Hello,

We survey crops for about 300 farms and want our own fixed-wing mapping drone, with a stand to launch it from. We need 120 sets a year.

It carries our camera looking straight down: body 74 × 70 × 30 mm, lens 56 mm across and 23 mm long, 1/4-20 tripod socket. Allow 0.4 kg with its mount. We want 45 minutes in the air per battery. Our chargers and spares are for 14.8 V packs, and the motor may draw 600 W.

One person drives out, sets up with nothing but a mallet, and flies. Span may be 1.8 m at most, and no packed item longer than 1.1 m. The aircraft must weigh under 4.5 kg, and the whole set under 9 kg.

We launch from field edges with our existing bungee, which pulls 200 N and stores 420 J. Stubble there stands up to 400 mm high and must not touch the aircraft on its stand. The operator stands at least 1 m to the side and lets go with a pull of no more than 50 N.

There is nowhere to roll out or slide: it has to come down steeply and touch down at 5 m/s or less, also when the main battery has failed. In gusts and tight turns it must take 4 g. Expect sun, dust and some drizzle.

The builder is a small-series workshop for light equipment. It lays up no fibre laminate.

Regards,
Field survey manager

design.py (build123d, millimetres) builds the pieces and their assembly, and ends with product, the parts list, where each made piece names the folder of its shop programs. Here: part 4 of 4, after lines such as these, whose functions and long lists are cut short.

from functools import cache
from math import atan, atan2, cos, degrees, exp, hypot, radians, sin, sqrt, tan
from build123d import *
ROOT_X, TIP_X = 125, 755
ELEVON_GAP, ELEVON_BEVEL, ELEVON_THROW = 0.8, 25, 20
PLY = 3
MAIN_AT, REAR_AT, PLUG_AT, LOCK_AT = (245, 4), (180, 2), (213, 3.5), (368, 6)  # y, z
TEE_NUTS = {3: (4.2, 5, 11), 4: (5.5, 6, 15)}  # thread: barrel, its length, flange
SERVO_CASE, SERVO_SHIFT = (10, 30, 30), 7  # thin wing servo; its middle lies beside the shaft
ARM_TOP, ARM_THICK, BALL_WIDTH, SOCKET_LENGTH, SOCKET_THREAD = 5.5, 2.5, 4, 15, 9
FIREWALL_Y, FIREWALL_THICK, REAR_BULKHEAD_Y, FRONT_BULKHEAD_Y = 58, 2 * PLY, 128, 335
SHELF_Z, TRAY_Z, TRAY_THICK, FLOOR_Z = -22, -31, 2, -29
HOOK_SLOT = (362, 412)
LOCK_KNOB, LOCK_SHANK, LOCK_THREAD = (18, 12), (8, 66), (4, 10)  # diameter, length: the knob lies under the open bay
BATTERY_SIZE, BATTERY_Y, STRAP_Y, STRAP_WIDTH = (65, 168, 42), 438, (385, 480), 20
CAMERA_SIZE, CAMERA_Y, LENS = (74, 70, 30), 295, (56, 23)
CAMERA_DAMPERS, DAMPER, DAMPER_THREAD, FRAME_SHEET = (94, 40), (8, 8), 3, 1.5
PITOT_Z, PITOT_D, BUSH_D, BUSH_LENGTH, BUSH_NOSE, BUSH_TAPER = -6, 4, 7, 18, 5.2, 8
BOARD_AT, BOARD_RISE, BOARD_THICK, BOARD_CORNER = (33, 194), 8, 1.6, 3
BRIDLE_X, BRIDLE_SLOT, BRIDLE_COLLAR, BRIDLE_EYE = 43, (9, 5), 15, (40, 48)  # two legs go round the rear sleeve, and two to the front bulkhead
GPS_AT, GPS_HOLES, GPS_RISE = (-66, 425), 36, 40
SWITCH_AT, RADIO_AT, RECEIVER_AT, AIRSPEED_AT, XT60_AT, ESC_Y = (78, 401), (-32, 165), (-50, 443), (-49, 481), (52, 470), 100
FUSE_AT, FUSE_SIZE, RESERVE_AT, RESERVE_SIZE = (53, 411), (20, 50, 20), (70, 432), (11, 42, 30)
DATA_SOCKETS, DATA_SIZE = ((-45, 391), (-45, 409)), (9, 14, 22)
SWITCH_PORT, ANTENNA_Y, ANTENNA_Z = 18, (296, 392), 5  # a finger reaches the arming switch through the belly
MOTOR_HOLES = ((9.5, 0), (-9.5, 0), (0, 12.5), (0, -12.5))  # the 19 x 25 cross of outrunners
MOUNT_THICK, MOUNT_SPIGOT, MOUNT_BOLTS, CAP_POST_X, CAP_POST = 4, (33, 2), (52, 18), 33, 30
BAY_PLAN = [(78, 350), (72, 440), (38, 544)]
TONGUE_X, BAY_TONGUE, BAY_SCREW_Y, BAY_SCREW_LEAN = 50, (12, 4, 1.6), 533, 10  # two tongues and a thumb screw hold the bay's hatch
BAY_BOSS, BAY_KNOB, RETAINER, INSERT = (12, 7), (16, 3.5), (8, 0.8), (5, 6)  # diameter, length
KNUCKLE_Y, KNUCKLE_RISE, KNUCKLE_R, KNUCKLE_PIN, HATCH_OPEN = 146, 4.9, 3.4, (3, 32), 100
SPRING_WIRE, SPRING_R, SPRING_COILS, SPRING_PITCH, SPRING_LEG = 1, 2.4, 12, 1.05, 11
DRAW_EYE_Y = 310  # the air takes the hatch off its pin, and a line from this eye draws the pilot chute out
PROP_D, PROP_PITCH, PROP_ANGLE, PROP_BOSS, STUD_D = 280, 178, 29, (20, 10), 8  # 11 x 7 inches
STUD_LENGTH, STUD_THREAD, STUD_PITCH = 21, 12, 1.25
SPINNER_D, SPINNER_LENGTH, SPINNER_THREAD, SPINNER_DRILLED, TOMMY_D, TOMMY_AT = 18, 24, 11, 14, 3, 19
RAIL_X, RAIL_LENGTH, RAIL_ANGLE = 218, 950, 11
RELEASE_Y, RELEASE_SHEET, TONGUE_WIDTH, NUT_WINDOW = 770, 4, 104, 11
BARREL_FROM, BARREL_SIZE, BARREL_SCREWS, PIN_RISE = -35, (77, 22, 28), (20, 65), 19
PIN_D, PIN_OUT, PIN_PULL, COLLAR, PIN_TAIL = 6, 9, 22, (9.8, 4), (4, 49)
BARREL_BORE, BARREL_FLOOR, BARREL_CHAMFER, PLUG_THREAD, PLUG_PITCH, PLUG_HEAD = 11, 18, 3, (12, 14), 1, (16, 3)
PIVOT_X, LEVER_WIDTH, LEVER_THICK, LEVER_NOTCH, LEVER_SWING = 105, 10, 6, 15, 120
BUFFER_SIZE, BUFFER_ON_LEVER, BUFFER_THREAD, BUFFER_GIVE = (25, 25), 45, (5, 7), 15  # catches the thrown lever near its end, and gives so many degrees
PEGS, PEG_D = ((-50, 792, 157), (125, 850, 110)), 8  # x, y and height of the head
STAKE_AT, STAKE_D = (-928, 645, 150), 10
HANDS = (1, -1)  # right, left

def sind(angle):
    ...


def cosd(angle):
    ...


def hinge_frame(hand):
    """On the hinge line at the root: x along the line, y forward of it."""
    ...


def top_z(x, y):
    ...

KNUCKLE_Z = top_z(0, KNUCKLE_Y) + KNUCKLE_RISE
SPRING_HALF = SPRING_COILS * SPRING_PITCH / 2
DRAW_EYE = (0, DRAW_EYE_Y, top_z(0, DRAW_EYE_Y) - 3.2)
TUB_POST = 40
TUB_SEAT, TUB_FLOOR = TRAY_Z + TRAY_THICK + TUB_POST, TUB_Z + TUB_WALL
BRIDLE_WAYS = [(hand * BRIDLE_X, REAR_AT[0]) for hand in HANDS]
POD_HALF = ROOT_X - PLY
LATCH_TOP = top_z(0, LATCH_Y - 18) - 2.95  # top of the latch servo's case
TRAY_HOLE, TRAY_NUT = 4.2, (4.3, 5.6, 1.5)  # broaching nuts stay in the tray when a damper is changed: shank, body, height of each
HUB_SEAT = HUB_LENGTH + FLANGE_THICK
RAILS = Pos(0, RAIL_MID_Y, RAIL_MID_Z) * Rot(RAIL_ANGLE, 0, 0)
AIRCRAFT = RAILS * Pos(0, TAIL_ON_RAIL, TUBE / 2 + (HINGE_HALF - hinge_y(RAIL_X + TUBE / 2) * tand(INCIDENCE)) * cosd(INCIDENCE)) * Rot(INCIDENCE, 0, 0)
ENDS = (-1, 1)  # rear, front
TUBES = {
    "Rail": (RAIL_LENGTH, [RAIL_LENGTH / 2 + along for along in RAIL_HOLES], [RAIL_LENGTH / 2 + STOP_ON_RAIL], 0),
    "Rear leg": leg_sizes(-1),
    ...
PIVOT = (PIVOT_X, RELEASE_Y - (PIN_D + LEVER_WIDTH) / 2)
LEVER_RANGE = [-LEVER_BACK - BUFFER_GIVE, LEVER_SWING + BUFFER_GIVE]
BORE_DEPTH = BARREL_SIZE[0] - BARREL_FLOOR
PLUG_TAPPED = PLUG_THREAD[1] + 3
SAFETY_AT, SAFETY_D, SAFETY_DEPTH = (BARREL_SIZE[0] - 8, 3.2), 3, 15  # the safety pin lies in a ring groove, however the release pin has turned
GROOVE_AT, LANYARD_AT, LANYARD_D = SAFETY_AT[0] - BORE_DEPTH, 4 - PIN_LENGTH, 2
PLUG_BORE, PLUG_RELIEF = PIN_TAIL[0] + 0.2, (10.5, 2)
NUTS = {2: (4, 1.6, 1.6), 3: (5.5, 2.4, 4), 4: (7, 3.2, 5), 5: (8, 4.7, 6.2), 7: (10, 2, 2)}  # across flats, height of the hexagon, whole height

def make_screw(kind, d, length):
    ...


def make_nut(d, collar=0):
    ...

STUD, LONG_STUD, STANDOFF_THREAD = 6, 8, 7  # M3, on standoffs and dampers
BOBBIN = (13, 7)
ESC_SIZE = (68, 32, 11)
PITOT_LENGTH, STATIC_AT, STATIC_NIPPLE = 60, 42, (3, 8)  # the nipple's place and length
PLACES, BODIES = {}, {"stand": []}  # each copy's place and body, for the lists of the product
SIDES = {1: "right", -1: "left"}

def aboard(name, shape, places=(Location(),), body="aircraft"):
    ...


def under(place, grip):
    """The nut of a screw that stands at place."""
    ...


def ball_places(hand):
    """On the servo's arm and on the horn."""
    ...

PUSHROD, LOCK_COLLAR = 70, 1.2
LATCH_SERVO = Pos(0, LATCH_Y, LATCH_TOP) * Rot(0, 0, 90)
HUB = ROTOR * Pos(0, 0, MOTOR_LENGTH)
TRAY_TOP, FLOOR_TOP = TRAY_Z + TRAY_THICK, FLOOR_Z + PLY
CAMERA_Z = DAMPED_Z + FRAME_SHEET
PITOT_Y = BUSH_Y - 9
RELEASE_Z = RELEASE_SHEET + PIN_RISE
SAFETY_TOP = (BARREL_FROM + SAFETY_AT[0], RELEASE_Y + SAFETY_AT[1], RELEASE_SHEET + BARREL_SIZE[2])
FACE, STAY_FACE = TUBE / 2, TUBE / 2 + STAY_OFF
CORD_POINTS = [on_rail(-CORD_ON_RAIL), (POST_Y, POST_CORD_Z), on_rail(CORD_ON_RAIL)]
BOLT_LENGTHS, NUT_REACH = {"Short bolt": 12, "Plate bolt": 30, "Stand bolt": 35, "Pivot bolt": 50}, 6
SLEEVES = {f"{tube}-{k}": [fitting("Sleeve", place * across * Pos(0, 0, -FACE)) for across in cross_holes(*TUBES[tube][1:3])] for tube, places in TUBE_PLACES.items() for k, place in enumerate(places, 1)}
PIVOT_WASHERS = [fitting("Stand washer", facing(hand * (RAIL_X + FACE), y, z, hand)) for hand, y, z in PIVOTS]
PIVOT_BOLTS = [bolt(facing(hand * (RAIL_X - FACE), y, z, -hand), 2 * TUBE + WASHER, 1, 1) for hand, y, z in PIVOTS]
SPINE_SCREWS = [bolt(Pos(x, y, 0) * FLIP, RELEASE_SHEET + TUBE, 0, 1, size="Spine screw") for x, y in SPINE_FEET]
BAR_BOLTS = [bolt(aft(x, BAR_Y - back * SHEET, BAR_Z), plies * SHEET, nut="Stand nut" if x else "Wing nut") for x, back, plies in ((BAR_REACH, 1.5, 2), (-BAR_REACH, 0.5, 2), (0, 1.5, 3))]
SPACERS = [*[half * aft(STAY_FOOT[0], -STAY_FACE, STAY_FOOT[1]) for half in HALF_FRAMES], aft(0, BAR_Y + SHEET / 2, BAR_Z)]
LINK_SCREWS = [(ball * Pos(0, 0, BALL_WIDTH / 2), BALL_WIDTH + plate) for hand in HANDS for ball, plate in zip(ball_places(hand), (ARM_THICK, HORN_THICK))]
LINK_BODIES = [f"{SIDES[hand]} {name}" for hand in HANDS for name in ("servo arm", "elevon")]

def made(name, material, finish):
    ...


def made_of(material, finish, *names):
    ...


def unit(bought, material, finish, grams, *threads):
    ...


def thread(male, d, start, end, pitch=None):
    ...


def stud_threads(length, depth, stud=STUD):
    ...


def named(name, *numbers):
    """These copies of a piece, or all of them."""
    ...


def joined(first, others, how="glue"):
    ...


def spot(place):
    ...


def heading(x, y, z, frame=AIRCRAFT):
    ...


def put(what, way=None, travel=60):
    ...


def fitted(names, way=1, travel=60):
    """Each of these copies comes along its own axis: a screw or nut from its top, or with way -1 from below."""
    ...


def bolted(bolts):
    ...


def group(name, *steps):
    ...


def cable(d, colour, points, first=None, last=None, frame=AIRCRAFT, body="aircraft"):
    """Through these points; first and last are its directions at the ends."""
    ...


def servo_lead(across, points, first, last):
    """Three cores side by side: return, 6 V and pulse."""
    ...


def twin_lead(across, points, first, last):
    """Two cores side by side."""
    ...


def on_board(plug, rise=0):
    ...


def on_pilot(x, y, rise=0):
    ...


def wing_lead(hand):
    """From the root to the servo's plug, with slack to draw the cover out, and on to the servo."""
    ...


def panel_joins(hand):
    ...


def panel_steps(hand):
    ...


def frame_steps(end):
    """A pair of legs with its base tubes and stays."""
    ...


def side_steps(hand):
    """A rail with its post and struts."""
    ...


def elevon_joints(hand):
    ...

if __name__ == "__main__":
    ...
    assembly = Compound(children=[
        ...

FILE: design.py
        *aboard("Link screw", make_screw("cap", 2, 10), [place for place, _ in LINK_SCREWS], LINK_BODIES),  # Link screw
        *aboard("Link nut", make_nut(2, LOCK_COLLAR), [under(*screw) for screw in LINK_SCREWS], LINK_BODIES),  # Link nut
    ])

    GREY, DARK, BLACK = "#8a8f9b paint", "#747985 paint", "black plastic"
    SERVO = "thin wing servo 30 x 30 x 10, 6 V, 0.5 N m, metal gears, ball bearing, potentiometer"
    OUTRUNNER = "brushless outrunner motor 3520, 850 rpm/V, 14.8 V 600 W, two ball bearings"
    UP, DOWN, AHEAD, ASTERN = heading(0, 0, 1), heading(0, 0, -1), heading(0, 1, 0), heading(0, -1, 0)
    RIGHT, LEFT = (1, 0, 0), (-1, 0, 0)
    POD_FRAME = ["Pod rib-1", "Pod rib-2", "Firewall-1", "Rear bulkhead-1", "Front bulkhead-1"]
    DRIVEN_IN = ["Long peg-1", "Short peg-1", "Stake-1"]
    RISE, SINK, FORE, BACK = (0, 0, 1), (0, 0, -1), (0, 1, 0), (0, -1, 0)
    HOOK_THROAT, CORD_X, WORLD = spot(Pos(0, HOOK_SLOT[1] - 19.5, -70)), PIVOT_X - LEVER_NOTCH, Location()
    BUNGEE = 200  # newtons
    KNUCKLE, THROWN, DRAWN_OUT = spot(Pos(0, KNUCKLE_Y, KNUCKLE_Z)), heading(0, cosd(HATCH_OPEN), sind(HATCH_OPEN)), 250

    product = {
        "name": "Fixed-wing crop survey drone with launch stand",
        "yearly": 120,
        "pieces": {
            **made_of("aluminium 6063-T6", "aluminium", *TUBES),
            **made_of("aluminium 5052-H32", "aluminium", "Post cheek", "Corner plate", "Hinge plate", "Cross bracket", "Cross bar", "Release base", "Camera frame"),
            **made_of("aluminium 5052-H32", "#8d8f92 anodised aluminium", "Knee plate", "Stay"),
            **made_of("aluminium 6061-T6", "aluminium", "Motor mount", "Nose bush", "Lever post"),
            **made_of("stainless steel 304", "stainless steel", "Tow hook", "Release lever"),
            **made_of("stainless spring steel 301", "stainless steel", "Release spring", "Hatch spring"),
            **made_of("ASA", GREY, "Right upper skin", "Right lower skin", "Left upper skin", "Left lower skin", "Elevon upper skin", "Elevon lower skin"),
            **made_of("ASA", DARK, "Pod top", "Pod belly"),
            **made_of("ASA", "grey plastic", "Right nose strip", "Left nose strip"),
            **made_of("PA12", GREY, "Right fin", "Left fin", "Right root tail", "Left root tail", "Right servo cover", "Left servo cover"),
            **made_of("PA12", DARK, "Chute hatch", "Bay hatch"),
            **made_of("PA12", BLACK, "Tail cap", "Hinge block", "Chute frame", "Bay frame", "Chute tub", "Window bezel", "Nose doubler", "Servo frame", "Horn"),
            **made_of("plywood", "plywood", "Pod rib", "Firewall", "Rear bulkhead", "Front bulkhead", "Controller shelf", "Battery floor", "Battery stop", "Keel", "Lock guide", "Lock doubler", "Root rib", "Rail rib", "Joiner rib", "Servo rib", "Outer rib", "Tip rib", "Spar"),
            **made_of("foam", "grey foam", "Right elevon core", "Left elevon core", "Right upper liner", "Left upper liner", "Lower liner"),
            **made("Skid", "foam", "black foam"),  # EPP that yields at 0.3 MPa
            **made("Hinge spar", "spruce", "spruce"),
            **made("Tray", "phenolic laminate", "#b9b06a plastic"),  # glass laminate
            **made("Rail stop", "acetal (POM)", BLACK),
            **made("Release pin", "stainless steel 303", "stainless steel"),
            **made("Power board", "FR4", "green"),
            "Hinge strip": {**made("Hinge strip", "fabric", "#8a8f9b fabric")["Hinge strip"], "flexible": True},  # aramid cloth
            "Hub": {**made("Hub", "aluminium 7075-T6", "#b98a5a anodised aluminium")["Hub"], "threads": [thread(True, STUD_D, (0, 0, HUB_SEAT + STUD_LENGTH - STUD_THREAD), (0, 0, HUB_SEAT + STUD_LENGTH))]},
            "Spinner nut": {**made("Spinner nut", "aluminium 7075-T6", "aluminium")["Spinner nut"], "threads": [thread(False, STUD_D, (0, 0, 0), (0, 0, SPINNER_THREAD))]},
            "Lock screw": {**made("Lock screw", "aluminium 7075-T6", "aluminium")["Lock screw"], "threads": [thread(True, LOCK_THREAD[0], (0, 0, -2), (0, 0, -LOCK_THREAD[1]))]},
            "Release barrel": {**made("Release barrel", "aluminium 6061-T6", "#35373b anodised aluminium")["Release barrel"], "threads": [thread(False, PLUG_THREAD[0], (0, 0, PIN_RISE), (PLUG_TAPPED, 0, PIN_RISE), PLUG_PITCH)]},
            "Barrel plug": {**made("Barrel plug", "brass C360", "brass")["Barrel plug"], "threads": [thread(True, PLUG_THREAD[0], (0, 0, PLUG_RELIEF[1]), (0, 0, PLUG_THREAD[1]), PLUG_PITCH)]},
            # Screws in tapped metal, the set screw and the barrel's plug are set with thread locker, which is no piece
            **{name: {"bought": size, "finish": "stainless steel"} for name, size in {
                **{name: f"ISO4762 M5x{length}" for name, length in BOLT_LENGTHS.items()}, "Stand washer": "ISO7089 M5", "Stand nut": "ISO7040 M5", "Buffer screw": "ISO10642 M5x10", "Barrel screw": "ISO10642 M4x10", "Post screw": "ISO10642 M4x35",
                "Knee bolt": "ISO7380 M5x12", "Wing nut": "DIN315 M5", "Spine screw": "ISO10642 M5x35", "Post nut": "ISO10511 M4", "Hook screw": "ISO4762 M4x12", "Hook nut": "ISO10511 M4", "Hinge pin": "ISO2338 3x32", "Latch screw": "ISO4762 M2x8",
                "Deck screw": "ISO7380 M3x6", "Damper screw": "ISO7380 M3x4", "Lock clip": "DIN6799 6", "Deck nut": "ISO10511 M3", "Motor screw": "ISO4762 M3x10", "Mount screw": "ISO4762 M3x12",
                "Set screw": "ISO4026 M4x8", "Propeller washer": "ISO7089 M8", "Link screw": "ISO4762 M2x10", "Servo screw": "TAPPING 2.2x6.5", "Pushrod": "ROD M2x70", "Jam nut": "ISO4032 M2"}.items()},
            **{name: {"bought": size, "finish": "blackened steel"} for name, size in {"Cap screw": "ISO7380 M3x12", "Arm screw": "ISO7380 M3x6", "Block screw": "TAPPING 2.2x9.5"}.items()},
            "Bay insert": {"bought": "INSERT M4x6", "finish": "brass"},
            "Bay screw": unit("knurled thumb screw M4x12", "PA6", "#747985 plastic", 1, thread(True, 4, (0, 0, 0), (0, 0, -12))),
            "Bay retainer": unit("retaining washer M4", "PA6", BLACK, 0.05, thread(False, 4, (0, 0, 0), (0, 0, RETAINER[1]))),
            "Fin screw": unit("nylon cap screw M3x10", "PA6", "grey plastic", 0.15, thread(True, 3, (0, 0, 0), (0, 0, -10))),
            "Tray nut": unit("broaching nut M3 for laminate", "stainless steel 303", "stainless steel", 0.3, thread(False, 3, (0, 0, -TRAY_NUT[2]), (0, 0, TRAY_NUT[2]))),
            "Spar cap": unit("pultruded carbon strip 6 x 1 x 700", "carbon fibre", BLACK, 6.5),
            "Arming switch": unit("latching push switch 30 V 0.1 A, bush M7 x 0.75", "ABS", "red plastic", 3, thread(True, 7, (0, 0, -PLY), (0, 0, 3), 0.75)),
            "Switch nut": unit("bush nut M7 x 0.75", "brass C360", "nickel", 0.7, thread(False, 7, (0, 0, 0), (0, 0, 2), 0.75)),
            "Foot": unit("ribbed foot for 20 mm square tube", "HDPE", BLACK, 3),
            "End plug": unit("ribbed end plug for 20 mm square tube", "HDPE", BLACK, 1.6),
            "Cord bobbin": unit("lacing bobbin 13 x 7", "PA6", BLACK, 0.5),
            "Spacer": unit("spacer washer 12 x 5.3 x 2", "aluminium 6061-T6", "aluminium", 0.5),
            "Stay spacer": unit("spacer washer 12 x 5.3 x 3", "aluminium 6061-T6", "aluminium", 0.7),
            "Sleeve": unit("spacer sleeve 8 x 5.3 x 20", "aluminium 6061-T6", "aluminium", 1.5),
            "Buffer": unit("rubber buffer 25 x 25, M5 female", "rubber", "black rubber", 20, thread(False, BUFFER_THREAD[0], (0, 0, 0), (0, 0, BUFFER_THREAD[1]))),
            "Safety pin": unit("detent pin 3 x 15 with pull ring", "stainless steel 303", "stainless steel", 3),
            "Post washer": unit("wide washer DIN9021 M4", "stainless steel 304", "stainless steel", 0.8),
            "Hook washer": unit("wide washer DIN9021 M4", "stainless steel 304", "stainless steel", 0.8),
            "Long peg": unit("forged tent peg 250 mm", "steel C45", "blackened steel", 110),
            "Short peg": unit("forged tent peg 200 mm", "steel C45", "blackened steel", 90),
            "Stake": unit("ground stake 10 x 250 with eye", "steel C45", "blackened steel", 115),  # of the length that is drawn
            "Main sleeve": unit("carbon tube 18 x 16.1 x 250", "carbon fibre", BLACK, 20),
            "Rear sleeve": unit("carbon tube 10 x 8.1 x 250", "carbon fibre", BLACK, 10),
            "Main joiner": unit("carbon tube 16 x 14 x 700", "carbon fibre", BLACK, 51),
            "Rear joiner": unit("carbon tube 8 x 6 x 460", "carbon fibre", BLACK, 16),
            "Main socket": unit("carbon wing tube socket 18 x 16.1 x 228", "carbon fibre", BLACK, 18),
            "Rear socket": unit("carbon wing tube socket 10 x 8.1 x 108", "carbon fibre", BLACK, 4.5),
            **{name: unit(f"{kind} M{d}", "mild steel S235", "zinc steel", grams, thread(False, d, (0, 0, -TEE_NUTS[d][1]), (0, 0, 1)))
               for name, kind, d, grams in (("Tee nut", "self-locking tee nut", 4, 1.8), ("Mount nut", "tee nut", 3, 0.9), ("Fin nut", "tee nut", 3, 0.9))},
            "Servo plug": unit("keyed three-pole servo connector 3 A, mated pair", "PA6", BLACK, 0.8),
            "Wing socket": unit("three-pole spring-contact connector 3 A, gold pads", "PA6", "green plastic", 1.5),
            "Wing plug": unit("three-pole spring-contact connector 3 A, sprung pins", "PA6", "green plastic", 1.5),
            "Battery socket": unit("XT60 connector 60 A, male", "PA6", "yellow plastic", 3.5),
            "Battery plug": unit("XT60 connector 60 A, female", "PA6", "yellow plastic", 3.5),
            "Battery": unit("lithium polymer battery pack 4S 14.8 V 10 Ah, with protection and thermistor", "lithium polymer", "#27458f plastic", 850),
            "Reserve battery": unit("NiMH battery pack 4.8 V 300 mAh, four 2/3 AAA cells, with socket", "mild steel S235", "#2f7d46 plastic", 28),
            "Main fuse": unit("MIDI fuse 32 V 50 A, ISO 8820-5, in its covered holder", "PA6", BLACK, 26),
            "Data socket": unit("USB Type-C extension socket", "PVC", BLACK, 5),
            "Strap": {**unit("hook-and-loop battery strap 20 x 300", "fabric", "red fabric", 4), "flexible": True},
            "Parachute": unit("annular parachute 1.4 m, drag coefficient 2.2, with pilot chute and four-leg bridle, packed", "fabric", "orange fabric", 150),
            "Autopilot": unit("autopilot 5 V 2.5 W, 168 MHz, with gyros, accelerometers, ported barometer and log card", "FR4", "#20242a plastic", 22),
            "Radio": unit("telemetry radio 900 MHz 500 mW, 5 V", "ABS", "#3a6ea5 plastic", 20),
            "Receiver": unit("control receiver 2.4 GHz, 5 V", "ABS", BLACK, 10),
            "Radio antenna": unit("flat dipole antenna 900 MHz, self-adhesive", "FR4", "#20242a plastic", 1.5),
            "Receiver antenna": unit("flat dipole antenna 2.4 GHz, self-adhesive", "FR4", "#20242a plastic", 0.6),
            "Airspeed sensor": unit("differential pressure sensor 5 V", "FR4", "#1d5c37 plastic", 5),
            "Satellite receiver": unit("GNSS receiver with compass, 5 V", "FR4", "#d8cdb5 plastic", 18),
            "Pitot": unit("pitot-static tube 4 x 60", "brass C260", "brass", 4),
            "Camera": unit("survey camera 20 megapixel with 35 mm equivalent lens, 5 V 3 W", "aluminium A380", BLACK, 270, thread(False, 6.35, (0, -CAMERA_SIZE[1] / 2, CAMERA_SIZE[2] / 2), (0, 6 - CAMERA_SIZE[1] / 2, CAMERA_SIZE[2] / 2), 1.27)),
            "Camera screw": unit("tripod screw 1/4-20 x 6", "stainless steel 303", "stainless steel", 4, thread(True, 6.35, (0, 0, 0), (0, 0, -6), 1.27)),
            "Window": unit("clear filter glass 58 x 2", "glass", "clear", 13),
            "Damper": unit("vibration mount 8 x 8, M3 male and female", "rubber", "black rubber", 1.3, *stud_threads(DAMPER[1], DAMPER_THREAD)),
            "Board standoff": unit("standoff M3 x 8, male and female", "aluminium 6061-T6", "aluminium", 0.6, *stud_threads(BOARD_RISE, BOARD_RISE - 3)),
            "Tub standoff": unit("standoff M3 x 40, male and female", "aluminium 6061-T6", "aluminium", 2.8, *stud_threads(TUB_POST, STANDOFF_THREAD)),
            "Mast standoff": unit("standoff M3 x 40, long male and female", "aluminium 6061-T6", "aluminium", 2.8, *stud_threads(GPS_RISE, STANDOFF_THREAD, LONG_STUD)),
            "Long standoff": unit("standoff M3 x 30, male and female", "aluminium 6061-T6", "aluminium", 2.1, *stud_threads(CAP_POST, STANDOFF_THREAD, LONG_STUD)),
            "Motor controller": unit("brushless motor controller 60 A, 14.8 V, with brake", "aluminium 6063-T6", "#b3261e anodised aluminium", 55),
            "Motor stator": unit(OUTRUNNER, "electrical steel M270-35A", "copper", 105, *[thread(False, 3, (x, y, 0), (x, y, 5)) for x, y in MOTOR_HOLES]),
            "Motor rotor": unit(OUTRUNNER, "aluminium 6061-T6", "#b98a5a anodised aluminium", 70),
            "Propeller": unit("pusher propeller 11 x 7", "PA6-GF30", "#55504e plastic", 22),
            "Servo case": unit(SERVO, "aluminium 6061-T6", "#b3261e anodised aluminium", 23),
            "Servo output": unit(SERVO, "brass C360", "brass", 2, thread(False, 3, (0, 0, 4), (0, 0, -1.5))),
            "Servo arm": unit("servo arm 25T, 14 mm", "aluminium 6061-T6", "#35373b anodised aluminium", 1.2),
            "Latch arm": unit("servo arm 25T, three-way", "PA6-GF30", BLACK, 1),
            **{name: unit("nylon insert lock nut DIN985 M2", "stainless steel 304", "stainless steel", 0.2, thread(False, 2, (0, 0, 0), (0, 0, NUTS[2][2] + LOCK_COLLAR))) for name in ("Link nut", "Latch nut")},
            "Link ball": unit("ball link M2", "brass C360", "brass", 0.3),
            "Link socket": unit("ball link M2", "PA6", BLACK, 0.3, thread(False, 2, (SOCKET_LENGTH, 0, 0), (SOCKET_LENGTH - SOCKET_THREAD, 0, 0))),
        },
        "bodies": BODIES,  # the stand is taken as unfolded and locked, and the wings and the bay hatch as screwed on
        "joins": [
            *[[f"Foot-{2 * n + k}", f"{leg}-{k}", "press"] for n, leg in enumerate(("Rear leg", "Front leg")) for k in (1, 2)],
            *[[f"End plug-{k + 1}", tube, "press"] for k, tube in enumerate(("Rail-1", "Rail-1", "Rail-2", "Rail-2", "Rear strut-1", "Front strut-1", "Rear strut-2", "Front strut-2"))],
            *[join for tube, sleeves in SLEEVES.items() for join in joined(tube, sleeves)],  # retaining compound
            *joined("Pod belly-1", [*POD_FRAME, "Keel-1", "Window bezel-1", "Nose doubler-1", "Pod top-1", *named("Skid")]),
            *joined("Pod top-1", [*POD_FRAME, "Chute frame-1", "Bay frame-1", "Nose doubler-1"]),
            *[join for k in (1, 2) for join in joined(f"Pod rib-{k}", ["Rear bulkhead-1", "Front bulkhead-1", "Main sleeve-1", "Rear sleeve-1", f"Wing socket-{k}"])],
            *joined("Front bulkhead-1", ["Tray-1", "Battery floor-1", "Keel-1"]),
            *joined("Rear bulkhead-1", ["Tray-1", "Controller shelf-1"]),
            *joined("Firewall-2", ["Firewall-1", "Controller shelf-1", *named("Mount nut")]),
            *joined("Battery floor-1", ["Keel-1", "Battery socket-1", *named("Battery stop"), *named("Lock guide"), *named("Data socket")]),
            *joined("Tray-1", named("Tray nut"), "press"),
            # These stick by foam tape, and can be peeled off
            *joined("Battery floor-1", ["Receiver-1", "Airspeed sensor-1", "Main fuse-1", "Reserve battery-1"]),
            *joined("Pod rib-2", ["Radio antenna-1", "Receiver antenna-1"]),
            *[[seat, taped, "glue"] for seat, taped in (("Controller shelf-1", "Motor controller-1"), ("Tray-1", "Radio-1"), ("Servo case-1", "Servo plug-1"), ("Servo case-2", "Servo plug-2"))],
            *[join for strap in named("Strap") for join in joined(strap, ["Battery-1", "Battery floor-1"], "tie")],  # closed by hook and loop
            ["Bay frame-1", "Bay insert-1", "press"],
            ["Window bezel-1", "Window-1", "glue"],
            *joined("Nose bush-1", ["Nose doubler-1", "Pitot-1"]),
            ["Battery socket-1", "Battery plug-1", "press"],  # plugged by hand, and held by its sprung contacts
            ["Hinge block-1", "Hinge pin-1", "glue"],
            *panel_joins(1),
            *panel_joins(-1),
        ],
        "joints": [
            {"name": "safety pin", "type": "slide", "on": "stand", "moves": "safety pin", "at": SAFETY_TOP, "axis": RISE, "range": [0, 2 * SAFETY_DEPTH], "loose": True},
            {"name": "release pin", "type": "slide", "on": "stand", "moves": "release pin", "at": [BARREL_FROM + BORE_DEPTH, RELEASE_Y, RELEASE_Z], "axis": LEFT, "range": [0, PIN_PULL], "after": {"safety pin": 2 * SAFETY_DEPTH}},
            {"name": "release lever", "type": "hinge", "on": "stand", "moves": "release lever", "at": [*PIVOT, RELEASE_Z], "axis": SINK, "range": LEVER_RANGE, "after": {"safety pin": 2 * SAFETY_DEPTH, "release pin": PIN_PULL}, "holds_by": ["Release pin-1", "Release lever-1"]},
            # The bungee, 200 N and 420 J, and its far stake lie down the road beyond the two cords, and are left off
            {"name": "launch", "type": "slide", "on": "stand", "moves": "aircraft", "at": list((RAILS * Pos(0, 0, FACE)).position), "axis": heading(0, 1, 0, RAILS), "range": [0, 900], "lifts_off": True, "comes_out": True},
            {"name": "propeller", "type": "hinge", "on": "aircraft", "moves": "propeller", "at": spot(HUB), "axis": ASTERN},
            *elevon_joints(1),
            *elevon_joints(-1),
            {"name": "latch", "type": "hinge", "on": "aircraft", "moves": "latch", "at": spot(LATCH_SERVO), "axis": UP, "range": [0, 90]},
            {"name": "hatch", "type": "turn-slide", "on": "aircraft", "moves": "hatch", "at": KNUCKLE, "axis": THROWN, "about": RIGHT, "range": {"turn": [0, HATCH_OPEN], "slide": [0, DRAWN_OUT]},
             "comes_out": True, "after": {"latch": 90, "hatch.turn": HATCH_OPEN}, "holds_by": ["Latch arm-1", "Chute hatch-1"]},
            {"name": "parachute", "type": "slide", "on": "aircraft", "moves": "parachute", "at": spot(Pos(0, MAIN_AT[0], TUB_FLOOR)), "axis": UP, "range": [0, DRAWN_OUT], "lifts_off": True, "comes_out": True,
             "after": {"latch": 90, "hatch.turn": HATCH_OPEN, "hatch.slide": DRAWN_OUT}},
        ],
        "loops": [{"between": [f"{SIDES[hand]} pushrod", f"{SIDES[hand]} elevon"], "at": spot(ball_places(hand)[1]), "axis": heading(1, 0, 0, AIRCRAFT * hinge_frame(hand))} for hand in HANDS],
        "stops": [
            {"joint": "release pin", "at": 0, "between": ["Release pin-1", "Release barrel-1"]},
            {"joint": "release pin", "at": PIN_PULL, "between": ["Release pin-1", "Barrel plug-1"]},
            *[{"joint": "release lever", "at": end, "between": ["Release lever-1", "Buffer-1"]} for end in LEVER_RANGE],
            {"joint": "launch", "at": 0, "between": ["Right root tail-1", "Rail stop-1"]},
            {"joint": "hatch.turn", "at": 0, "between": ["Chute hatch-1", "Chute frame-1"]},
            {"joint": "hatch.turn", "at": HATCH_OPEN, "between": ["Chute hatch-1", "Hinge block-1"]},  # here its heels lever it off the pin
            {"joint": "parachute", "at": 0, "between": ["Parachute-1", "Chute tub-1"]},
        ],
        "bends": [["Buffer-1", "Release lever-1"]],
        "springs": [
            {"copy": "Release spring-1", "from": ["stand", [BARREL_FROM + PLUG_THREAD[1], RELEASE_Y, RELEASE_Z]], "to": ["release pin", [BARREL_FROM + BORE_DEPTH - COLLAR[1], RELEASE_Y, RELEASE_Z]]},
            # The hatch's spring stays on the hinge pin; its front leg slides out of its seat as the hatch leaves
            {"copy": "Hatch spring-1", "from": ["aircraft", spot(Pos(-SPRING_HALF, KNUCKLE_Y - SPRING_LEG, KNUCKLE_Z + SPRING_R))], "to": ["hatch", spot(Pos(SPRING_HALF, KNUCKLE_Y + SPRING_LEG, KNUCKLE_Z + SPRING_R))]},
        ],
        "drives": [
            {"joint": "propeller", "by": ["Motor stator-1", "Motor rotor-1"], "rated": 0.35, "peak": 0.44, "speed": 60000, "brake": False},
            *[{"joint": f"{SIDES[hand]} elevon", "by": [f"Servo case-{k}", f"Servo output-{k}"], "rated": 0.5, "peak": 0.75, "speed": 280, "brake": False} for k, hand in enumerate(HANDS, 1)],
            {"joint": "latch", "by": ["Servo case-3", "Servo output-3"], "rated": 0.35, "peak": 0.5, "speed": 430, "brake": False},
        ],
        "tools": [{"on": "Camera-1", "at": spot(Pos(0, CAMERA_Y, CAMERA_Z - LENS[1])), "payload_kg": 0.4}],
        "balances": True,
        "stands": False,
        "mounted": ["Release base-1", *DRIVEN_IN],  # the pegs and the stake are driven into the road, and the base lies on it round the pegs
        "digs": DRIVEN_IN,
        # Rails: 14.8 V, 40 A peak, from the battery by its XT60 pair, the 50 A fuse in the bay and 12 AWG leads through the power board's shunt and transistors Q1 and Q2 to the 60 A motor controller;
        #   behind a 5 A fuse of their own, 5.2 V, 3 A from the board's converter U2 to the autopilot and the camera; 6 V, 3 A from its converter U3 to the three servos, 1 A each at stall;
        #   4.8 V, 2 A from the reserve battery by J13 and two diodes to the autopilot and the latch, so that the parachute opens when the main supply is lost.
        # Motor: three 12 AWG phases from the controller, which senses the rotor by them and brakes it; its throttle lead comes from the board's J7.
        # Servos, each with its own potentiometer: the autopilot's pulses enter the board at J6 and leave by J8 and J9, each with a resettable fuse, to the wing plugs, and by J10 to the latch.
        # Sensors: current and voltage by J5; satellite receiver, airspeed sensor, radio, control receiver and camera trigger each by a keyed lead from the autopilot.
        # Data: the camera's and the autopilot's USB leads end in two sockets under the bay's hatch.
        # Stop: the arming switch, on J12, holds the gates of Q1 and Q2; when it is open the motor has no supply. An open latch blocks the throttle.
        # The signal leads' small plugs, the phases' bullet plugs and the ties that hold the leads to the frames are left off
        "cables": [
            *[cable(4, colour, [(BATTERY_SIZE[0] / 2, 504 + 7 * k, -12), (XT60_AT[0] - 6 + 6 * k, 495 + 4 * k, -17), (XT60_AT[0] - 3.6 + 7.2 * k, XT60_AT[1] + 8, FLOOR_TOP + 4)], RIGHT, BACK)
              for k, colour in enumerate(("black rubber", "red rubber"))],
            cable(4, "red rubber", [(XT60_AT[0] + 3.6, XT60_AT[1] - 16, FLOOR_TOP + 4), (FUSE_AT[0], FUSE_AT[1] + FUSE_SIZE[1] / 2, FLOOR_TOP + 6)], BACK, BACK),
            *[cable(4, colour, [*start, (48 + 7 * k, 366, -18), (62 + 6 * k, 336, -12), (66 + 6 * k, 270, -12), (70 + 5 * k, 245, -12), (71 + 5 * k, 224, -11), (58 + 8 * k, 215 - 6 * k, -7), on_board(pad, 4), on_board(pad)], BACK, SINK)
              for k, (colour, pad, start) in enumerate((("black rubber", "battery -", [(XT60_AT[0] - 3.6, XT60_AT[1] - 16, FLOOR_TOP + 4), (39.5, 434, -22), (39.5, 388, -22)]),
                                                        ("red rubber", "battery +", [(FUSE_AT[0], FUSE_AT[1] - FUSE_SIZE[1] / 2, FLOOR_TOP + 6)])))],
            *[cable(4, colour, [on_board(pad), on_board(pad, 3), (48 + 12 * k, 160 - 8 * k, -7), (54 + 8 * k, 130, -6), (52 + 6 * k, 112 - 6 * k, -11), (ESC_SIZE[0] / 2, 103 - 9 * k, SHELF_Z + 9)], RISE, LEFT)
              for k, (colour, pad) in enumerate((("black rubber", "motor -"), ("red rubber", "motor +")))],
            *[cable(4, colour, [(-ESC_SIZE[0] / 2, 93 + 6 * k, SHELF_Z + 9), (-46 - 4.5 * k, 83 + 3 * k, -9), (-44 - 4.5 * k, 61, 1), (-36 - k, 49 - 3.5 * k, 6), (-19.5, 51, 3)], LEFT, RIGHT)
              for k, colour in enumerate(("black rubber", "yellow rubber", "red rubber"))],
            cable(2, "white plastic", [on_board("throttle"), on_board("throttle", 8), (32, 140, -6), (30, 126, -6), (28, ESC_Y + ESC_SIZE[1] / 2, SHELF_Z + 10)], RISE, BACK),
            *servo_lead(FORE, [on_board("right servo"), on_board("right servo", 12), (54, 222, 2), (85, *PLUG_AT), (ROOT_X - 11, *PLUG_AT)], RISE, RIGHT),
            *servo_lead(FORE, [on_board("left servo"), on_board("left servo", 12), (14, 225, 2), (-40, 219, 4), (-85, *PLUG_AT), (11 - ROOT_X, *PLUG_AT)], RISE, LEFT),
            *wing_lead(1),
            *wing_lead(-1),
            *servo_lead(RIGHT, [on_board("latch"), on_board("latch", 6), (44, 240, -9), (44, 262, -4), (43, 300, 6), (36, 328, 14), (14, 332, 17), (2, 332, LATCH_TOP - SERVO_CASE[2])], RISE, RISE),
            cable(2, "red plastic", [on_board("camera"), on_board("camera", 6), (26, 240, -10), (26, CAMERA_Y - CAMERA_SIZE[1] / 2, -9)], RISE, FORE),
            cable(2.5, "red plastic", [on_board("power"), on_board("power", 8), (0, 205, -5), on_pilot(15.5, -5.5, 3), on_pilot(15.5, -5.5)], RISE, SINK),
            cable(2.5, "white plastic", [on_board("signals"), on_board("signals", 8), (-1, 225, -4), on_pilot(15.5, 5.5, 3), on_pilot(15.5, 5.5)], RISE, SINK),
            cable(2, "blue plastic", [on_pilot(-5.5, -15.5), on_pilot(-5.5, -15.5, 3), (-34, 195, -6), (RADIO_AT[0], RADIO_AT[1] + 19, TRAY_TOP + 13)], RISE, SINK),
            cable(1.6, "yellow plastic", [on_pilot(5.5, 15.5), on_pilot(5.5, 16, 3), (-25, 246, -8.5), (-26, CAMERA_Y - CAMERA_SIZE[1] / 2, -9)], RISE, FORE),
            cable(2, "black plastic", [on_pilot(-15.5, 5.5), on_pilot(-16, 5.5, 3), (-58, 240, -9), (-64, 270, -8), (-64, 336, -8), (-60, 372, -7), (-58, 405, -3), (GPS_AT[0], GPS_AT[1] - 5, FLOOR_TOP + GPS_RISE - 3)], RISE, RISE),
            cable(2, "white plastic", [on_pilot(-15.5, -5.5), on_pilot(-16, -5.5, 3), (-60, 228, -8), (-70, 270, -11), (-71, 336, -12), (-74, 368, -12), (-74, 406, -12), (-62, 424, -8), (RECEIVER_AT[0], RECEIVER_AT[1] - 13, FLOOR_TOP + 11)], RISE, SINK),
            cable(2, "green plastic", [on_pilot(-5.5, 15.5), on_pilot(-5.5, 16, 3), (-46, 250, -9), (-56, 275, -10), (-53, 336, -12), (-54, 400, -12), (-52, 424, -2), (-52, 455, -5), (AIRSPEED_AT[0] - 3, AIRSPEED_AT[1] - 7, FLOOR_TOP + 11)], RISE, SINK),
            *twin_lead(RIGHT, [on_board("arming"), on_board("arming", 10), (74, 228, -4), (83, 245, -9), (83, 336, -10), (83, 368, -6), (81, 390, -3), (*SWITCH_AT, FLOOR_Z + 19)], RISE, SINK),
            *twin_lead(LEFT, [on_board("reserve"), on_board("reserve", 10), (68, 231, -5), (79, 245, -8), (77, 336, -5), (77, 368, -4), (73, 400, 8), (RESERVE_AT[0], RESERVE_AT[1] - 12, FLOOR_TOP + RESERVE_SIZE[2] + 3)], RISE, SINK),
            cable(3, "grey plastic", [(-CAMERA_SIZE[0] / 2, CAMERA_Y + 5, -3), (-44, 312, -3), (-43, 336, -10), (-43, 366, -18), (DATA_SOCKETS[0][0], DATA_SOCKETS[0][1] - DATA_SIZE[1] / 2, FLOOR_TOP + 5)], LEFT, FORE),
            cable(3, "grey plastic", [on_pilot(5.5, -15.5), on_pilot(5.5, -16, 4), (-38, 199, -1), (-64, 212, -10), (-77, 245, -16), (-77, 336, -16), (-76, 380, -20), (-62, 398, -21),
                                      (DATA_SOCKETS[1][0] - DATA_SIZE[0] / 2, DATA_SOCKETS[1][1] - 3, FLOOR_TOP + 5)], RISE, RIGHT),
            cable(5, "clear", [(0, PITOT_Y, PITOT_Z), (-10, 533, -8), (-37, 526, -12), (AIRSPEED_AT[0] + 4, AIRSPEED_AT[1] + 11, FLOOR_TOP + 4)], BACK, BACK),  # total pressure
            cable(3.5, "clear", [(-STATIC_NIPPLE[1], PITOT_Y + STATIC_NIPPLE[0], PITOT_Z), (-32, 543, -7), (-48, 522, -12), (AIRSPEED_AT[0] - 4, AIRSPEED_AT[1] + 11, FLOOR_TOP + 4)], LEFT, BACK),  # static pressure
            cable(3.5, "clear", [(AIRSPEED_AT[0] - 4, AIRSPEED_AT[1] + 17, FLOOR_TOP + 5), (-65, 487, -19), (-70, 465, -19), (-77, 443, -20), (-83, 400, -19), (-85, 336, -15), (-85, 245, -14), (-72, 222, -19), on_pilot(-11, 0, 2.5)],
                  LEFT, RIGHT),  # teed off to the autopilot's barometer
            cable(2, "black plastic", [(RADIO_AT[0] - 14, RADIO_AT[1] - 10, TRAY_TOP + 6), (-70, 162, -18), (-92, 210, -14), (-104, 252, -12), (-111, 284, 2), (1 - POD_HALF, ANTENNA_Y[0], ANTENNA_Z)], LEFT, LEFT),  # antenna leads
            cable(1.2, "grey plastic", [(RECEIVER_AT[0] - 11, RECEIVER_AT[1] - 9, FLOOR_TOP + 5), (-84, 428, -12), (-106, 402, 2), (1 - POD_HALF, ANTENNA_Y[1], ANTENNA_Z)], LEFT, LEFT),
            # The bridle's four legs meet 400 over the aircraft, which hangs 8 degrees nose down; their slack lies in the pack
            *[cable(2.5, "yellow fabric", [(x, y + dy, REAR_AT[1] + dz) for dy, dz in ((-1.3, 28), (-1.3, 14), (-6.6, 0), (0, -6.8), (6.6, 0), (1.3, 14), (1.3, 28))],
                    SINK, RISE, body=["parachute", *["aircraft"] * 5, "parachute"]) for x, y in BRIDLE_WAYS],
            *[cable(2.5, "yellow fabric", [(hand * BRIDLE_EYE[0], y, BRIDLE_EYE[1]) for y in (FRONT_BULKHEAD_Y + 2 * PLY, 317, 313)], body=["aircraft", "aircraft", "parachute"]) for hand in HANDS],
            cable(1.2, "white fabric", [DRAW_EYE, (12, DRAW_EYE_Y - 12, 58), (0, DRAW_EYE_Y - 50, 56.5)], RIGHT, body=["hatch", "hatch", "parachute"]),  # from the hatch to the pilot chute
            *[cable(4, "black rubber", [(hand * (RAIL_X + FACE + BOBBIN[1] / 2), y + dy, z + dz) for (y, z), dy, dz in ((CORD_POINTS[0], 0, -6), (CORD_POINTS[1], -6, -2), (CORD_POINTS[1], 0, -6.5), (CORD_POINTS[1], 6, -2), (CORD_POINTS[2], 0, -6))],
                    frame=WORLD, body="stand") for hand in HANDS],  # elastic cords, which are unhooked to strap the folded stand

            cable(1.6, "#8f8f8a fabric", [(BARREL_FROM + BORE_DEPTH + LANYARD_AT, RELEASE_Y, RELEASE_Z), (-480, 708, 78), (STAKE_AT[0] + 12, STAKE_AT[1], STAKE_AT[2] - 14), (STAKE_AT[0] - 12, STAKE_AT[1], STAKE_AT[2] - 13), (-1900, 560, 900)],
                  frame=WORLD, body=["release pin", "stand", "stand", "stand", "stand"]),  # lanyard, to the operator's hand, over 1 m beyond the passing wing tip
            cable(1.6, "red fabric", [Vector(SAFETY_TOP) + Vector(-9, 0, 13), (-10, 790, 12), (PEGS[0][0] + PEG_D / 2, PEGS[0][1], 8)], frame=WORLD, body=["safety pin", "stand", "stand"]),  # the safety pin's tether
            cable(2, "#77726b fabric", [(CORD_X - 8, 1700, 70), (CORD_X, PIVOT[1] + 8, RELEASE_Z + 5.5), (CORD_X, PIVOT[1] - 5.5, RELEASE_Z), (CORD_X, PIVOT[1] + 8, RELEASE_Z - 5.5), (CORD_X - 8, 1700, 40)], frame=WORLD, body="stand"),  # holds the bungee back
            cable(2, "#55504e fabric", [HOOK_THROAT, (0, 1700, 500)], frame=WORLD, body=["aircraft", "stand"]),  # tow line, to the bungee's ring
        ],
        "order": [
            *[group(f"sleeved {tube}", put(tube), *fitted(sleeves, travel=25)) for tube, sleeves in SLEEVES.items()],
            group("barrel", put("Release barrel-1"), put("Release pin-1", LEFT, 110), put("Release spring-1", LEFT, 110), put("Barrel plug-1", LEFT)),
            group("release", put("Release base-1"), put("@barrel", RISE), *fitted(named("Barrel screw")), put(["Lever post-1", "Buffer-1"], RISE), *fitted(["Post screw-1", "Buffer screw-1"]),
                  put("@sleeved Release spine-1", RISE), *bolted(SPINE_SCREWS), put("Safety pin-1", RISE),
                  put("Release lever-1", RISE), *fitted(["Post washer-1", "Post nut-1"])),
            *map(frame_steps, ENDS),
            *map(side_steps, HANDS),
            group("sides", put("@right side"), put("Cross bar-1", BACK), put(f"Spacer-{len(SPACERS)}", FORE), put("Cross bar-2", FORE), put("@left side", BACK),
                  *bolted(BAR_BOLTS), *fitted(PIVOT_WASHERS)),
            put("@Rear legs"),
            put("@sides", RISE, 500),
            put("@Front legs", FORE, 400),
            *bolted(PIVOT_BOLTS),
            *fitted(DRIVEN_IN, travel=220),
            *panel_steps(1),
            *panel_steps(-1),
            group("camera", put("Camera frame-1"), put("Camera-1", UP), *fitted(["Camera screw-1"], travel=20)),
            group("tray", put("Tray-1"), *fitted(named("Tray nut"), travel=20), put([*named("Damper"), *named("Board standoff"), *named("Tub standoff"), "Radio-1"], UP),
                  put(["Power board-1", "Autopilot-1"], UP), *fitted([*named("Damper screw", 5, 6, 7, 8), *named("Deck screw", 1, 2, 3, 4)])),
            group("keel", put("Keel-1"), put("Tow hook-1", LEFT, 20), *fitted([*named("Hook screw"), *named("Hook washer"), *named("Hook nut")], travel=25)),
            group("floor", put("Battery floor-1"), put([*named("Mast standoff"), *named("Battery stop"), *named("Lock guide"), *named("Data socket")], UP),
                  put(["Receiver-1", "Airspeed sensor-1", "Battery socket-1", "Main fuse-1", "Reserve battery-1"], UP), *fitted(named("Deck nut"), travel=20),
                  put("Satellite receiver-1", UP), *fitted(named("Deck screw", 7, 8)), put("Arming switch-1", UP, 30), put("Switch nut-1", DOWN, 20)),
            group("motor", put("Motor mount-1"), put(["Motor stator-1", "Motor rotor-1"], ASTERN), *fitted([*named("Motor screw"), *named("Long standoff")])),
            group("firewall", put("Firewall-1"), put("Firewall-2", AHEAD), *fitted(named("Mount nut"), travel=20)),
            *[group(f"{SIDES[hand]} pod rib", put(f"Pod rib-{k}"), put(f"Wing socket-{k}", (-hand, 0, 0), 20)) for k, hand in enumerate(HANDS, 1)],
            group("frame", put("Front bulkhead-1"), put(["Servo case-3", "Servo output-3"], ASTERN, 30), *fitted([*named("Latch screw"), *named("Latch nut")], travel=20), put("@tray", ASTERN), put("Rear bulkhead-1", ASTERN),
                  put("Controller shelf-1", ASTERN), put("@firewall", ASTERN), put("@keel", AHEAD), put("@floor", AHEAD), put("@right pod rib", RIGHT), put("@left pod rib", LEFT),
                  put(["Radio antenna-1", "Receiver antenna-1"], UP, 40), put(["Main sleeve-1", "Rear sleeve-1"], RIGHT, 270)),
            group("bay frame", put("Bay frame-1"), *fitted(["Bay insert-1"], travel=30)),
            group("bay hatch", put("Bay hatch-1"), *fitted(["Bay screw-1"], travel=30), *fitted(["Bay retainer-1"], -1, 30)),
            group("top", put("Pod top-1"), put("Chute frame-1", DOWN, 80), put("@bay frame", DOWN, 80)),
            group("hatch", put("Chute hatch-1"), put("Hatch spring-1", ASTERN, 30)),
            group("aircraft", put("Pod belly-1"), put("Window bezel-1", UP, 90), put("Window-1", UP, 90), put("Nose doubler-1", UP, 30), put("Nose bush-1", AHEAD, 30), put("Pitot-1", ASTERN, 55), put("@frame", UP, 120), put("@top", UP, 90),
                  put(named("Skid"), DOWN), {"put": ["Motor controller-1"], "path": [heading(0, 0, 28), heading(0, 74, 0), heading(0, 0, 70)]},
                  put("@motor", ASTERN, 110), *fitted(named("Mount screw"), travel=80),
                  {"put": ["@camera"], "path": [heading(*way) for way in ((0, 0, 18), (0, -1.4, 0), (0, 0, 20), (0, -11, 0), (0, 0, 90))]}, *fitted(named("Damper screw", 1, 2, 3, 4), travel=100),
                  put("Chute tub-1", UP, 80), *fitted(named("Deck screw", 5, 6), travel=80), put("Parachute-1", UP, 80), put("@hatch", UP), put("Hinge block-1", ASTERN), *fitted(named("Block screw"), travel=30),
                  put("Hinge pin-1", RIGHT, 50), *fitted(["Latch arm-1", "Arm screw-3"], travel=20), put("Tail cap-1", ASTERN, 110), *fitted([*named("Cap screw"), "Hub-1", "Set screw-1", "Propeller-1", "Propeller washer-1", "Spinner nut-1"], travel=40),
                  put(["Main joiner-1", "Rear joiner-1"], RIGHT, 500), put("@Right panel", RIGHT, 250), put("@Left panel", LEFT, 250),
                  *[{"put": [f"Lock screw-{k}"], "path": [heading(-hand * 68, 0, 0), heading(0, 0, 90)]} for k, hand in enumerate(HANDS, 1)],
                  *[{"put": [f"Lock clip-{k}"], "path": [heading(0, 18, 0), heading(-hand * 20, 0, 0), heading(0, 0, 90)]} for k, hand in enumerate(HANDS, 1)],
                  put("Battery-1", UP, 110), {"put": named("Strap"), "in_place": "threaded"}, {"put": ["Battery plug-1"], "path": [heading(0, 12, 0), heading(0, 0, 45), heading(-30, -20, 0), heading(0, 0, 60)]},
                  {"put": ["@bay hatch"], "turn": {"at": spot(Pos(0, BAY_PLAN[0][1], top_z(TONGUE_X, BAY_PLAN[0][1]))), "axis": RIGHT, "angle": 4}, "path": [heading(0, 5, 0), heading(0, 0, 60)]}),
            put("@aircraft", UP, 250),
        ],
        "show": [
            {"move": {"right elevon": -ELEVON_THROW, "left elevon": ELEVON_THROW}, "seconds": 0.5},
            {"move": {"right elevon": ELEVON_THROW, "left elevon": ELEVON_THROW}, "seconds": 0.5},
            {"move": {"right elevon": -8, "left elevon": -8}, "seconds": 0.4},
            {"move": {"safety pin": 2 * SAFETY_DEPTH}, "seconds": 0.3},
            {"move": {"release pin": PIN_PULL}, "seconds": 0.3},
            {"move": {"release lever": LEVER_SWING}, "seconds": 0.2},
            {"move": {"launch": 900}, "seconds": 1},
            {"move": {"propeller": 1440, "right elevon": -ELEVON_THROW, "left elevon": 12}, "seconds": 1, "steady": True},
            {"move": {"propeller": 2880, "right elevon": 0, "left elevon": 0}, "seconds": 1, "steady": True},
            {"move": {"latch": 90}, "seconds": 0.4},
            {"move": {"hatch.turn": HATCH_OPEN}, "seconds": 0.5},
            {"move": {"hatch.slide": DRAWN_OUT}, "seconds": 0.4},
            {"move": {"parachute": DRAWN_OUT}, "seconds": 0.5},
        ],
        # 3,000 g of aircraft and 4,000 g of stand; with skins of ASA the aircraft weighs 3,840 g. The set's two spare propellers and the bar for their nut are left off
        "spec": {"grams": 7000, "volts": 14.8, "watts": 600,
                 "loads": [{"on": "Tow hook-1", "newtons": BUNGEE, "way": FORE, "at": HOOK_THROAT}, {"on": "Release lever-1", "newtons": BUNGEE, "way": FORE, "at": [CORD_X, PIVOT[1], RELEASE_Z]}]},
    }
